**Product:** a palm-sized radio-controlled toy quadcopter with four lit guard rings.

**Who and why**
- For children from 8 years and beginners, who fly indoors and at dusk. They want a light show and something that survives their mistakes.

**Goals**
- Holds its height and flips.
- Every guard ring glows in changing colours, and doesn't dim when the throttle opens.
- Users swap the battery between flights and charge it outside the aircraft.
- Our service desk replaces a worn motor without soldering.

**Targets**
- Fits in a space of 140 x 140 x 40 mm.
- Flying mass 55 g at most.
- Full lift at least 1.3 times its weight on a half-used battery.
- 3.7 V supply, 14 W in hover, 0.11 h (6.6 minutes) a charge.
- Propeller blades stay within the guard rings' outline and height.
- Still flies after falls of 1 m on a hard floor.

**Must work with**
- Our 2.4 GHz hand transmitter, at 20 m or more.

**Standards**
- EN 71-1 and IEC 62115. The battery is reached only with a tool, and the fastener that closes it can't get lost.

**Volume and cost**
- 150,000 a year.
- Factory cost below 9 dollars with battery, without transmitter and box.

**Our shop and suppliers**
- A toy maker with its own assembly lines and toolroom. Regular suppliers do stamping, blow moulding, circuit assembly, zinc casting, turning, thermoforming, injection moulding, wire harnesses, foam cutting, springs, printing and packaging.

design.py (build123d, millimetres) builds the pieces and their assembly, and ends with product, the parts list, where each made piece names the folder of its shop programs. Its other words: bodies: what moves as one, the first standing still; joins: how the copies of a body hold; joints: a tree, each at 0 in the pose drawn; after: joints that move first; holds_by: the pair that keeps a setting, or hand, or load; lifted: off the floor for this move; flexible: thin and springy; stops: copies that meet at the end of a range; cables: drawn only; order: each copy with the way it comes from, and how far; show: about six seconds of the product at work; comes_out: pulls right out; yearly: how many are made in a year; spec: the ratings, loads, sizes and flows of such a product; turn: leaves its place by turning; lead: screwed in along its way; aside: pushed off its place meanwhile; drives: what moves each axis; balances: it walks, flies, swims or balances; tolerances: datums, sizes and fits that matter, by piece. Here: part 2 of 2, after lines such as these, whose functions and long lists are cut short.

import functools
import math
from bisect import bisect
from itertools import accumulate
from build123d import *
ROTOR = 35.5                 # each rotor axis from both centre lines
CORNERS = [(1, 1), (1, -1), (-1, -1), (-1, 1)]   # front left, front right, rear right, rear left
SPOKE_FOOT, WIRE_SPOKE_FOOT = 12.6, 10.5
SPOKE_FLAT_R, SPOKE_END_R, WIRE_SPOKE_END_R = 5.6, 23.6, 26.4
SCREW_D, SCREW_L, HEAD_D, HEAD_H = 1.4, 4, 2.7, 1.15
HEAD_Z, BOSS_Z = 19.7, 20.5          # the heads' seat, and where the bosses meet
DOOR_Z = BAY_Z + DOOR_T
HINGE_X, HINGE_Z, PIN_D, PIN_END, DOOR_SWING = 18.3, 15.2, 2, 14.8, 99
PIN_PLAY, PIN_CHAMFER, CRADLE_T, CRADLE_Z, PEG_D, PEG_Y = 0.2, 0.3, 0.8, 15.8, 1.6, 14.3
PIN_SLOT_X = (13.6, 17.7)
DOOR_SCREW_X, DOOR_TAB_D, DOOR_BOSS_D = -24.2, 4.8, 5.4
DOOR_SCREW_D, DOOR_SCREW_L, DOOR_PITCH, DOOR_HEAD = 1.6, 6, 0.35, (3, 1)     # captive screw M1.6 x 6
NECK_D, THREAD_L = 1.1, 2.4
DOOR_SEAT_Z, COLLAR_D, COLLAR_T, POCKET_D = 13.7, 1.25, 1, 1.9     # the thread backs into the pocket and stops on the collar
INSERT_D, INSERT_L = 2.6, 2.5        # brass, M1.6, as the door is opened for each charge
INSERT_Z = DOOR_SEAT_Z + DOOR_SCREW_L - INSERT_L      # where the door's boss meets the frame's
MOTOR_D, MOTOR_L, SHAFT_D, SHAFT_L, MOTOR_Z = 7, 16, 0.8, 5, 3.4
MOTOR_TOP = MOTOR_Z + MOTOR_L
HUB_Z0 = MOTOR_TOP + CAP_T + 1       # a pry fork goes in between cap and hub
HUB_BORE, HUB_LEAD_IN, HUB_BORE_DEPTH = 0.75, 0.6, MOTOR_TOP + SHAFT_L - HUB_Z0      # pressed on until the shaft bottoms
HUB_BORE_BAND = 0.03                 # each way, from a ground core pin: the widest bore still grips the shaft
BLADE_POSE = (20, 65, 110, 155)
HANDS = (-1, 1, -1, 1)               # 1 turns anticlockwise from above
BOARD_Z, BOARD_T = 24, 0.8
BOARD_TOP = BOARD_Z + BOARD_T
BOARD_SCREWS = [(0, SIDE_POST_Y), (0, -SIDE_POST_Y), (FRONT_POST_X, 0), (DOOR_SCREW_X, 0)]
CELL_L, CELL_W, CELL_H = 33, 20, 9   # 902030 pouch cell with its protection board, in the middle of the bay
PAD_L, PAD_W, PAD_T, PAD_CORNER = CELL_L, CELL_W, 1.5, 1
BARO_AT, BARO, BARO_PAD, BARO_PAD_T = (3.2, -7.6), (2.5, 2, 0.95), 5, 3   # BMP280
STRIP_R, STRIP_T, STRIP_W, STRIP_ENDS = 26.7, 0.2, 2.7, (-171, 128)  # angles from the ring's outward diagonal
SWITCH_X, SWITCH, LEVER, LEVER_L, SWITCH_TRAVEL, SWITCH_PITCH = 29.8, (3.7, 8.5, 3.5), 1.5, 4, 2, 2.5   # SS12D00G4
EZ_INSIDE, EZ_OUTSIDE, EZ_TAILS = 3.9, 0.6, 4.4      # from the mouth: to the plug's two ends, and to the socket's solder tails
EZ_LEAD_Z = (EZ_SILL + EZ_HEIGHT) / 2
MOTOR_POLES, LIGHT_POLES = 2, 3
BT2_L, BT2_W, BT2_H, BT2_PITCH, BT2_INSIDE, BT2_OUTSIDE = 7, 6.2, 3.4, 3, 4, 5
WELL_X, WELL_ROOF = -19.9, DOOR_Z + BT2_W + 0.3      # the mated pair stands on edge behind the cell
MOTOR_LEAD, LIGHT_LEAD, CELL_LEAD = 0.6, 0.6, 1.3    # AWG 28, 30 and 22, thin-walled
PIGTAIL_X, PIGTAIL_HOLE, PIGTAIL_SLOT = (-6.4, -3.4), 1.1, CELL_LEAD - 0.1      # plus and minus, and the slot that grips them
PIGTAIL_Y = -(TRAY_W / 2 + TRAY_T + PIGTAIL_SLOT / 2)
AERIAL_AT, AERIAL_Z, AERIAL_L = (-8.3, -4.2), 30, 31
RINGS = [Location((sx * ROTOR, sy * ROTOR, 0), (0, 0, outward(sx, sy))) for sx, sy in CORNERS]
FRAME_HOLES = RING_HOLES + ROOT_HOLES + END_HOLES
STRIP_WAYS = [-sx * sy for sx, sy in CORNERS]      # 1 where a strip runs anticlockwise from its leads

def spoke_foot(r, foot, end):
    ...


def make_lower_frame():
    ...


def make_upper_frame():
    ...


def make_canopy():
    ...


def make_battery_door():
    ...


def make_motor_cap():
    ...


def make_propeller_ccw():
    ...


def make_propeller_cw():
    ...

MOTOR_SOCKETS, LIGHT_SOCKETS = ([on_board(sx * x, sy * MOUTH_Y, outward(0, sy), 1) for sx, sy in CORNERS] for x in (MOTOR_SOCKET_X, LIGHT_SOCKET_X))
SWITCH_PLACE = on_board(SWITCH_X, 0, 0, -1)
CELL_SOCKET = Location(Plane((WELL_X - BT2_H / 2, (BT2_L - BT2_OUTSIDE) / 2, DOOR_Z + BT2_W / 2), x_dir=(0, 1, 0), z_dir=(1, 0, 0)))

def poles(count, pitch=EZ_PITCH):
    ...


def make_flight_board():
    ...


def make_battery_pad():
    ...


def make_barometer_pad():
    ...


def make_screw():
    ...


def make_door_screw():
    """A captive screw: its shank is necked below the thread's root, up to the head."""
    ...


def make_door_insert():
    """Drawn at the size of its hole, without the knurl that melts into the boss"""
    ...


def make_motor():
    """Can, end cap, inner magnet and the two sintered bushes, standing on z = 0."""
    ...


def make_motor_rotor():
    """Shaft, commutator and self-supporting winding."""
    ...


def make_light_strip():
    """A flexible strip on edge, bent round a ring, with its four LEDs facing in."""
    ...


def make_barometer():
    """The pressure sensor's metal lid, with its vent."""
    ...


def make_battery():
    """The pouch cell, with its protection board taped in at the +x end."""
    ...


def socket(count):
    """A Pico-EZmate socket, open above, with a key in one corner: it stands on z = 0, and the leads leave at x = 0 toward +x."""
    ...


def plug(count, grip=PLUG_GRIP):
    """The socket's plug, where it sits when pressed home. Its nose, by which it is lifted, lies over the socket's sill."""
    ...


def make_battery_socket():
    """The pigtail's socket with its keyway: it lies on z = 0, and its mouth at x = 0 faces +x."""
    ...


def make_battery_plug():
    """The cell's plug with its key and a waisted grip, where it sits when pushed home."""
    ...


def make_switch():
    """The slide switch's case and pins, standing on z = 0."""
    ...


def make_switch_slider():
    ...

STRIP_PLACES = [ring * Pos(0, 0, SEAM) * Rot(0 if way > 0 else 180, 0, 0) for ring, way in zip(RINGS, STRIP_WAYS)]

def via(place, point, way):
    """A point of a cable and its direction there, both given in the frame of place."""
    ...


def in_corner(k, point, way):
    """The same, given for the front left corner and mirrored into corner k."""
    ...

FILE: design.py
def motor_leads(k):
    """Out of the end cap, round through the pod's floor, up its slit, along the spoke's channel, and up to the plug in a bow that lets it be lifted out."""
    ring, colours = RINGS[k], ("white", "black") if HANDS[k] > 0 else ("red", "blue")
    start, bend, leave, slope = 0.4, 3 * MOTOR_LEAD, 6, (-1, 0, 0.35)
    rise = lambda r: spoke_foot(r, WIRE_SPOKE_FOOT, WIRE_SPOKE_END_R) + 2
    leads = []
    for colour, pole in zip(colours, poles(MOTOR_POLES)):
        y = math.copysign(MOTOR_LEAD / 2, pole)
        out = y * STRIP_WAYS[k]
        leads.append({"d": MOTOR_LEAD, "finish": f"{colour} plastic", "through": [
            via(ring, (-start, y, MOTOR_Z), (0, 0, -1)), via(ring, (-start - bend, y, MOTOR_Z - bend), (-1, 0, 0)), via(ring, (-start - 2 * bend, y, MOTOR_Z), (0, 0, 1)),
            via(ring, (-start - 2 * bend, y, WIRE_SPOKE_FOOT), (0, 0, 1)), via(ring, (-leave, y, rise(leave)), slope), via(ring, (-WIRE_SPOKE_END_R, y, rise(WIRE_SPOKE_END_R)), slope),
            in_corner(k, (16.2 + out, 15.5, 20.7), (-0.1, -1, 0.5)), in_corner(k, (16.5 + 1.2 * out, 13.8 + 0.6 * out, 22.2), (0.8, -1, 1.2)),
            via(MOTOR_SOCKETS[k], (EZ_OUTSIDE, pole, EZ_LEAD_Z), (-1, 0, 0))]})
    return leads


def light_leads(k):
    """Supply, data and return, from the plug over the board's edge to the strip's end at the ring's root."""
    end = STRIP_PLACES[k] * Rot(0, 0, STRIP_ENDS[0])
    return [{"d": LIGHT_LEAD, "finish": f"{colour} plastic", "through": [
        via(LIGHT_SOCKETS[k], (EZ_OUTSIDE, pole, EZ_LEAD_Z), (1, 0, 0)), via(LIGHT_SOCKETS[k], (EZ_OUTSIDE + 3, pole, -0.3), (1, 0, -0.6)),
        via(end, (STRIP_R + STRIP_T / 2, 0, 0.75 * pole), (0, 1, 0))]}
        for colour, pole in zip(("red", "green", "black"), poles(LIGHT_POLES))]


def battery_leads():
    """The cell's 40 mm leads: from the plug round the rear left corner, between cell and door flange, into the taped end."""
    here, bend, lane = Location(), 3 * CELL_LEAD + 0.1, CELL_W / 2 + 1
    return [{"d": CELL_LEAD, "finish": f"{colour} plastic", "through": [
        via(CELL_SOCKET, (BT2_OUTSIDE, pole, BT2_H / 2), (1, 0, 0)), via(here, (WELL_X, lane - bend, DOOR_Z + BT2_W / 2 + pole - 0.2 * fall), (0, 1, -0.4 * fall)),
        via(here, (WELL_X + bend, lane, z + fall), (1, 0, -0.3 * fall)),
        via(here, (-CELL_L / 4, lane, z), (1, 0, 0)), via(here, (CELL_L / 2 - 5, lane, z), (1, 0, 0)), via(here, (CELL_L / 2 - 2.2, CELL_W / 2, z), (1, -0.8, 0))]}
        for colour, pole, z, fall in zip(("black", "red"), poles(2, BT2_PITCH), (DOOR_Z + 1.5, DOOR_Z + 2.9), (0, 0.5))]


def pigtail():
    """The socket's leads: round the rear right corner, through their slot and up into the board. Socket and plug come out of the bay on them."""
    here, bend, lane = Location(), 3 * CELL_LEAD + 0.1, PIGTAIL_Y - 0.3
    return [{"d": CELL_LEAD, "finish": f"{colour} plastic", "through": [
        via(CELL_SOCKET, (-BT2_L, pole, BT2_H / 2), (-1, 0, 0)), via(here, (WELL_X, lane + bend, DOOR_Z + BT2_W / 2 + pole + 1.3 * climb), (0, -1, 1.3 * climb)),
        via(here, (WELL_X + bend, lane, z - 1.5 * climb), (1, 0, 0.6 * climb)),
        via(here, (x - BOARD_Z + z, PIGTAIL_Y, z), (1, 0, 0)), via(here, (x, PIGTAIL_Y, BOARD_Z), (0, 0, 1))]}
        for colour, pole, x, z, climb in zip(("red", "black"), poles(2, BT2_PITCH)[::-1], PIGTAIL_X, (BOARD_Z - bend, BOARD_Z - bend - CELL_LEAD), (0.1, 0.3))]


def aerial():
    """A quarter-wave wire for 2.4 GHz, soldered to a pad on the board's top, which lies forward under the canopy."""
    place, bend = Pos(*AERIAL_AT, 0), 2
    return {"d": 0.5, "finish": "white plastic", "through": [
        via(place, (0, 0, BOARD_TOP), (0, 0, 1)), via(place, (0, 0, AERIAL_Z - bend), (0, 0, 1)), via(place, (bend, 0, AERIAL_Z), (1, 0, 0)),
        via(place, (AERIAL_L - (AERIAL_Z - BOARD_TOP) + 1, 2, AERIAL_Z), (1, 0, 0))]}


if __name__ == "__main__":
    MOTORS = [ring * Pos(0, 0, MOTOR_Z) for ring in RINGS]
    PROPELLERS = [ring * Rot(0, 0, angle) for ring, angle in zip(RINGS, BLADE_POSE)]
    UP = Rot(180, 0, 0)
    assembly = Compound(children=[
        Location() * make_lower_frame(),  # Lower frame-1
        Location() * make_upper_frame(),  # Upper frame-1
        Location() * make_canopy(),  # Canopy-1
        Location() * make_battery_door(),  # Battery door-1
        *[ring * make_motor_cap() for ring in RINGS],  # Motor cap
        *[place * make_motor() for place in MOTORS[::2]],  # Motor CW
        *[place * make_motor_rotor() for place in MOTORS[::2]],  # Motor rotor CW
        *[place * make_propeller_cw() for place in PROPELLERS[::2]],  # Propeller CW
        *[place * make_motor() for place in MOTORS[1::2]],  # Motor CCW
        *[place * make_motor_rotor() for place in MOTORS[1::2]],  # Motor rotor CCW
        *[place * make_propeller_ccw() for place in PROPELLERS[1::2]],  # Propeller CCW
        *[place * make_light_strip() for place in STRIP_PLACES],  # LED strip
        Pos(0, 0, BOARD_Z) * make_flight_board(),  # Flight board-1
        Pos(0, 0, BOARD_Z - PAD_T) * make_battery_pad(),  # Battery pad-1
        Pos(*BARO_AT, BOARD_TOP) * make_barometer(),  # Barometer-1
        Pos(*BARO_AT, BOARD_TOP) * make_barometer_pad(),  # Barometer pad-1
        SWITCH_PLACE * make_switch(),  # Power switch-1
        SWITCH_PLACE * Pos(0, -SWITCH_TRAVEL / 2) * make_switch_slider(),  # Power slider-1
        *[place * socket(MOTOR_POLES) for place in MOTOR_SOCKETS],  # Motor socket
        *[place * plug(MOTOR_POLES) for place in MOTOR_SOCKETS],  # Motor plug
        *[place * socket(LIGHT_POLES) for place in LIGHT_SOCKETS],  # Strip socket
        *[place * plug(LIGHT_POLES) for place in LIGHT_SOCKETS],  # Strip plug
        CELL_SOCKET * make_battery_socket(),  # Battery socket-1
        CELL_SOCKET * make_battery_plug(),  # Battery plug-1
        Pos(0, 0, DOOR_Z) * make_battery(),  # Battery-1
        *[Pos(x, y, HEAD_Z) * UP * make_screw() for x, y in FRAME_HOLES],  # Frame screw
        *[Pos(x, y, BOARD_TOP) * make_screw() for x, y in BOARD_SCREWS],  # Board screw
        Pos(DOOR_SCREW_X, 0, INSERT_Z) * UP * make_door_insert(),  # Door insert-1
        Pos(DOOR_SCREW_X, 0, DOOR_SEAT_Z) * UP * make_door_screw(),  # Door screw-1
    ])


def copies(name, count):
    return [f"{name}-{k + 1}" for k in range(count)]


ROTOR_NAMES = ["front left rotor", "front right rotor", "rear right rotor", "rear left rotor"]
CANS, SHAFTS, BLADES = ([f"{name} {'CCW' if hand > 0 else 'CW'}-{k // 2 + 1}" for k, hand in enumerate(HANDS)] for name in ("Motor", "Motor rotor", "Propeller"))
MOTOR_UNIT = "coreless DC motor 716, 3.7 V 1.8 A, 17000 rpm/V, 0.55 ohm, sintered bushes, "
SWITCH_UNIT, SCREW_UNIT = "slide switch SS12D00G4 with detent, 0.5 A", f"TAPPING {SCREW_D}x{SCREW_L}"
DOOR_SCREW_TURN = round(360 * (DOOR_SCREW_L - THREAD_L - COLLAR_T) / DOOR_PITCH)
FRAME_FINISH = "translucent #dfe9ff plastic"
ABOVE, BELOW = [0, 0, 1], [0, 0, -1]

# The aircraft alone: the transmitter, the USB charging lead and the firmware are left out
product = {
    "name": "LED light-up mini quadcopter",
    "yearly": 150000,
    "pieces": {
        "Lower frame": {"folder": "lower_frame", "material": "PP", "finish": FRAME_FINISH},
        "Upper frame": {"folder": "upper_frame", "material": "PP", "finish": FRAME_FINISH},
        "Canopy": {"folder": "canopy", "material": "ABS", "finish": "#4b548c plastic"},
        "Battery door": {"folder": "battery_door", "material": "PC", "finish": FRAME_FINISH},
        "Motor cap": {"folder": "motor_cap", "material": "PP", "finish": FRAME_FINISH},
        "Propeller CW": {"folder": "propeller_cw", "material": "PP", "finish": FRAME_FINISH},
        "Propeller CCW": {"folder": "propeller_ccw", "material": "PP", "finish": FRAME_FINISH},
        "Flight board": {"folder": "flight_board", "material": "FR4", "finish": "green plastic"},
        "Battery pad": {"folder": "battery_pad", "material": "foam", "finish": "black foam"},
        "Barometer pad": {"folder": "barometer_pad", "material": "foam", "finish": "black foam"},
        "Motor CW": {"bought": MOTOR_UNIT + "clockwise", "material": "steel", "finish": "nickel", "grams": 2.2},
        "Motor rotor CW": {"bought": MOTOR_UNIT + "clockwise", "material": "steel", "finish": "copper", "grams": 0.5},
        "Motor CCW": {"bought": MOTOR_UNIT + "anticlockwise", "material": "steel", "finish": "nickel", "grams": 2.2},
        "Motor rotor CCW": {"bought": MOTOR_UNIT + "anticlockwise", "material": "steel", "finish": "copper", "grams": 0.5},
        "LED strip": {"bought": "flexible LED strip 2.7 mm, 4 x WS2812C-2020 RGB, 5 V 0.3 W", "material": "polyimide", "finish": "white plastic", "grams": 0.25, "flexible": True},
        "Battery": {"bought": "LiPo pouch cell 902030, 3.7 V 450 mAh 30C, 0.05 ohm with protection board and thermistor", "material": "aluminium laminate", "finish": "aluminium", "grams": 10.5},
        "Barometer": {"bought": "BMP280 pressure sensor, LGA-8, 1.7 to 3.6 V", "material": "steel", "finish": "nickel", "grams": 0.01},
        "Power switch": {"bought": SWITCH_UNIT, "material": "steel", "finish": "nickel", "grams": 0.2},
        "Power slider": {"bought": SWITCH_UNIT, "material": "PA6", "finish": "black plastic", "grams": 0.04},
        "Motor socket": {"bought": "Molex Pico-EZmate 78171-0002 socket, 2 poles, 2.5 A", "material": "PA6", "finish": "black plastic", "grams": 0.04},
        "Motor plug": {"bought": "Molex Pico-EZmate 78172-0002 plug, 2 poles, 2.5 A", "material": "PA6", "finish": "white plastic", "grams": 0.03},
        "Strip socket": {"bought": "Molex Pico-EZmate 78171-0003 socket, 3 poles, 1.5 A", "material": "PA6", "finish": "black plastic", "grams": 0.05},
        "Strip plug": {"bought": "Molex Pico-EZmate 78172-0003 plug, 3 poles, 1.5 A", "material": "PA6", "finish": "white plastic", "grams": 0.04},
        "Battery socket": {"bought": "BT2.0 battery socket on a pigtail, 2 poles, 9 A", "material": "PA6", "finish": "ivory plastic", "grams": 0.2},
        "Battery plug": {"bought": "BT2.0 battery plug, 2 poles, 9 A", "material": "PA6", "finish": "white plastic", "grams": 0.12},
        "Frame screw": {"bought": SCREW_UNIT},
        "Board screw": {"bought": SCREW_UNIT},
        "Door insert": {"bought": f"INSERT M{DOOR_SCREW_D}x{INSERT_L}"},
        "Door screw": {"bought": f"captive pan head screw M{DOOR_SCREW_D}x{DOOR_SCREW_L}, cross recess, necked shank", "material": "steel", "finish": "zinc steel", "grams": 0.1,
                       "threads": [{"male": True, "d": DOOR_SCREW_D, "pitch": DOOR_PITCH, "from": [0, 0, THREAD_L - DOOR_SCREW_L], "to": [0, 0, -DOOR_SCREW_L]}]},
    },
    "bodies": {"frame": ["Lower frame-1"], **{name: [shaft, blade] for name, shaft, blade in zip(ROTOR_NAMES, SHAFTS, BLADES)},
               "door": ["Battery door-1"], "door screw": ["Door screw-1"], "slider": ["Power slider-1"]},
    "joins": [
        *([can, "Lower frame-1", "press"] for can in CANS),
        *([cap, "Lower frame-1", "snap"] for cap in copies("Motor cap", 4)),
        *([blade, shaft, "press"] for blade, shaft in zip(BLADES, SHAFTS)),
        ["Canopy-1", "Upper frame-1", "snap"],
        *([part, "Flight board-1", "solder"] for part in [*copies("Motor socket", 4), *copies("Strip socket", 4), "Power switch-1", "Barometer-1"]),
        ["Door insert-1", "Lower frame-1", "press"],      # heat-set
        # The plugs are held by their contacts and friction locks, and pull out by hand
        *([a, b, "press"] for name, count in (("Motor", 4), ("Strip", 4), ("Battery", 1)) for a, b in zip(copies(f"{name} plug", count), copies(f"{name} socket", count))),
        # The battery pad is self-adhesive and covers the whole cell. The barometer's has no adhesive: the air reaches the vent through its open cells.
        ["Battery pad-1", "Flight board-1", "glue"], ["Barometer pad-1", "Upper frame-1", "press"],
    ],
    "joints": [
        *({"name": name, "type": "hinge", "on": "frame", "moves": name, "at": [sx * ROTOR, sy * ROTOR, MOTOR_TOP], "axis": [0, 0, hand]}
          for name, (sx, sy), hand in zip(ROTOR_NAMES, CORNERS, HANDS)),
        {"name": "door", "type": "hinge", "on": "frame", "moves": "door", "at": [HINGE_X, 0, HINGE_Z], "axis": [0, -1, 0], "range": [0, DOOR_SWING],
         "after": {"door screw": DOOR_SCREW_TURN}, "holds_by": ["Door screw-1", "Battery door-1"], "lifted": True},
        # The screw comes out of the insert only. It is captive: its thread then stops on the door's collar, and it swings open with the door.
        {"name": "door screw", "type": "screw", "on": "frame", "moves": "door screw", "at": [DOOR_SCREW_X, 0, DOOR_SEAT_Z], "axis": BELOW, "pitch": DOOR_PITCH,
         "range": [0, DOOR_SCREW_TURN], "comes_out": True},
        {"name": "power", "type": "slide", "on": "frame", "moves": "slider", "at": [SWITCH_X, SWITCH_TRAVEL / 2, BOARD_Z - SWITCH[2]], "axis": [0, -1, 0], "range": [0, SWITCH_TRAVEL],
         "holds_by": ["Power slider-1", "Power switch-1"]},
    ],
    "stops": [
        # The open door's stop is meant to be no hard one: its pins should ride over their ramps before anything yields, still to be tested with the stiffer polycarbonate door
        {"joint": "door", "at": 0, "between": ["Battery door-1", "Lower frame-1"]}, {"joint": "door", "at": DOOR_SWING, "between": ["Battery door-1", "Lower frame-1"]},
        {"joint": "door screw", "at": DOOR_SCREW_TURN, "between": ["Door screw-1", "Battery door-1"]},
        {"joint": "power", "at": 0, "between": ["Power slider-1", "Power switch-1"]}, {"joint": "power", "at": SWITCH_TRAVEL, "between": ["Power slider-1", "Power switch-1"]},
    ],
    # Direct drive, 0.56 mN m an ampere. 0.9 mN m turns a propeller at 34,500 rpm, where it lifts 18 g: 1.5 times the weight in all. That takes 1.7 A and,
    # with 0.09 ohm in MOSFET, shunt, plug and leads, 3.12 V of the 3.2 V that VBAT keeps on a 3.7 V cell. It hovers at 28,500 rpm and 72 % duty.
    # The peak is the torque at the current limit of 2.1 A.
    "drives": [{"joint": name, "by": [can, shaft], "rated": 0.0009, "peak": 0.0011, "speed": 207000} for name, can, shaft in zip(ROTOR_NAMES, CANS, SHAFTS)],
    "balances": True,
    "tolerances": {name: {"features": [{"at": [0, 0, HUB_Z0 + HUB_BORE_DEPTH / 2], "d": HUB_BORE, "size": [-HUB_BORE_BAND, HUB_BORE_BAND]}]} for name in ("Propeller CW", "Propeller CCW")},
    # CELL: 3.7 V behind 0.07 ohm, 13.5 A; 3.8 A in hover, 7.2 A at full thrust, 8.8 A with all motors at their limit; by the BT2.0 pair (9 A) and J1 to the main MOSFET Q5.
    # VBAT: CELL through Q5, whose gate the power switch SW1 pulls low; 3.1 V at 8.8 A. SW1 is the stop: it cuts the drives and all else.
    #   Each motor, 2.1 A at most: its two leads to J2 - J5 (2.5 A), MOSFETs Q1 - Q4 (5 A), flyback diodes D1 - D4, shunts R11 - R14.
    #   U1 reads each shunt in every PWM pulse and holds the mean current to 2.1 A. A motor that takes this at under half duty for 0.2 s is stalled: all four stop.
    # +5V: step-up converter U6, L4 and D5 on VBAT, 0.25 A: each LED strip, 62 mA, by its three leads to J6 - J9; data from U1 through the level shifter U7.
    # +2V8: regulator U5 on CELL, enabled by VBAT, 30 mA: controller U1, receiver U2 with its aerial, gyro and accelerometer U3, barometer U4.
    # The rotors have no brakes or encoders.
    "cables": [*(lead for k in range(4) for lead in motor_leads(k) + light_leads(k)), *battery_leads(), *pigtail(), aerial()],
    "order": [
        {"put": ["Lower frame-1"]},
        {"put": ["Door insert-1"], "from": BELOW, "travel": 15},
        {"put": ["Battery door-1"], "turn": {"at": [HINGE_X, 0, HINGE_Z], "axis": [0, -1, 0], "angle": 45},
         "path": [[0, 0, CRADLE_Z - DOOR_Z], [PIN_SLOT_X[0] + PIN_D / 2 + PIN_PLAY - HINGE_X, 0, 0], [0, 0, -25]]},
        # Each motor comes with its plug on: its leads slide down the pod's slit, which clocks it, and are laid into the spoke from above
        *({"put": [can, shaft], "from": ABOVE, "travel": 25} for can, shaft in zip(CANS, SHAFTS)),
        {"put": copies("Motor cap", 4), "from": ABOVE, "travel": 15},
        {"group": "electronics", "steps": [
            {"put": ["Flight board-1"]},
            {"put": [*copies("Motor socket", 4), *copies("Strip socket", 4), "Barometer-1"], "from": ABOVE, "travel": 10},
            {"put": ["Power switch-1", "Power slider-1"], "from": BELOW, "travel": 10},
            {"put": ["Battery pad-1"], "from": BELOW, "travel": 10}]},
        {"put": ["@electronics"], "from": ABOVE, "travel": 20},
        {"put": copies("Board screw", 4), "from": ABOVE, "travel": 15},
        {"put": copies("Motor plug", 4), "from": ABOVE, "travel": 2},
        {"put": copies("LED strip", 4), "from": ABOVE, "travel": 15},
        {"put": copies("Strip plug", 4), "from": ABOVE, "travel": 2},
        {"group": "lid", "steps": [{"put": ["Upper frame-1"]}, {"put": ["Barometer pad-1"], "from": BELOW, "travel": 15}]},
        {"put": ["@lid"], "from": ABOVE, "travel": 25},
        {"put": copies("Frame screw", len(FRAME_HOLES)), "from": BELOW, "travel": 30},
        {"put": ["Canopy-1"], "from": ABOVE, "travel": 15},
        {"put": BLADES, "from": ABOVE, "travel": 20},
        # The socket hangs on its pigtail, which came with the board and was laid into its slot; the plug is mated with it outside the bay
        {"group": "connector", "steps": [{"put": ["Battery socket-1"]}, {"put": ["Battery plug-1"], "from": [0, 1, 0], "travel": 6}]},
        # The door is swung open for the next two steps, and stays on its hinge
        {"put": ["@connector"], "from": BELOW, "travel": 20, "aside": {"Battery door-1": [0, 0, -60]}},
        {"put": ["Battery-1"], "from": BELOW, "travel": 25, "aside": {"Battery door-1": [0, 0, -60]}},
        # The screw's thread is driven through the door's collar once, and holds it there from then on
        {"put": ["Door screw-1"], "from": BELOW, "travel": 20, "lead": DOOR_PITCH, "at": [DOOR_SCREW_X, 0, DOOR_SEAT_Z]},
    ],
    "show": [
        {"move": {"power": SWITCH_TRAVEL}, "seconds": 0.4},
        {"move": {"power": 0}, "seconds": 0.4},
        {"light": True, "seconds": 0.7},
        {"move": {name: 720 for name in ROTOR_NAMES}, "seconds": 1.5},
        {"move": {name: 5040 for name in ROTOR_NAMES}, "seconds": 3, "steady": True},
    ],
    "spec": {"size": [127, 127, 38], "grams": 45, "volts": 3.7, "watts": 14, "run_hours": 0.11},
}
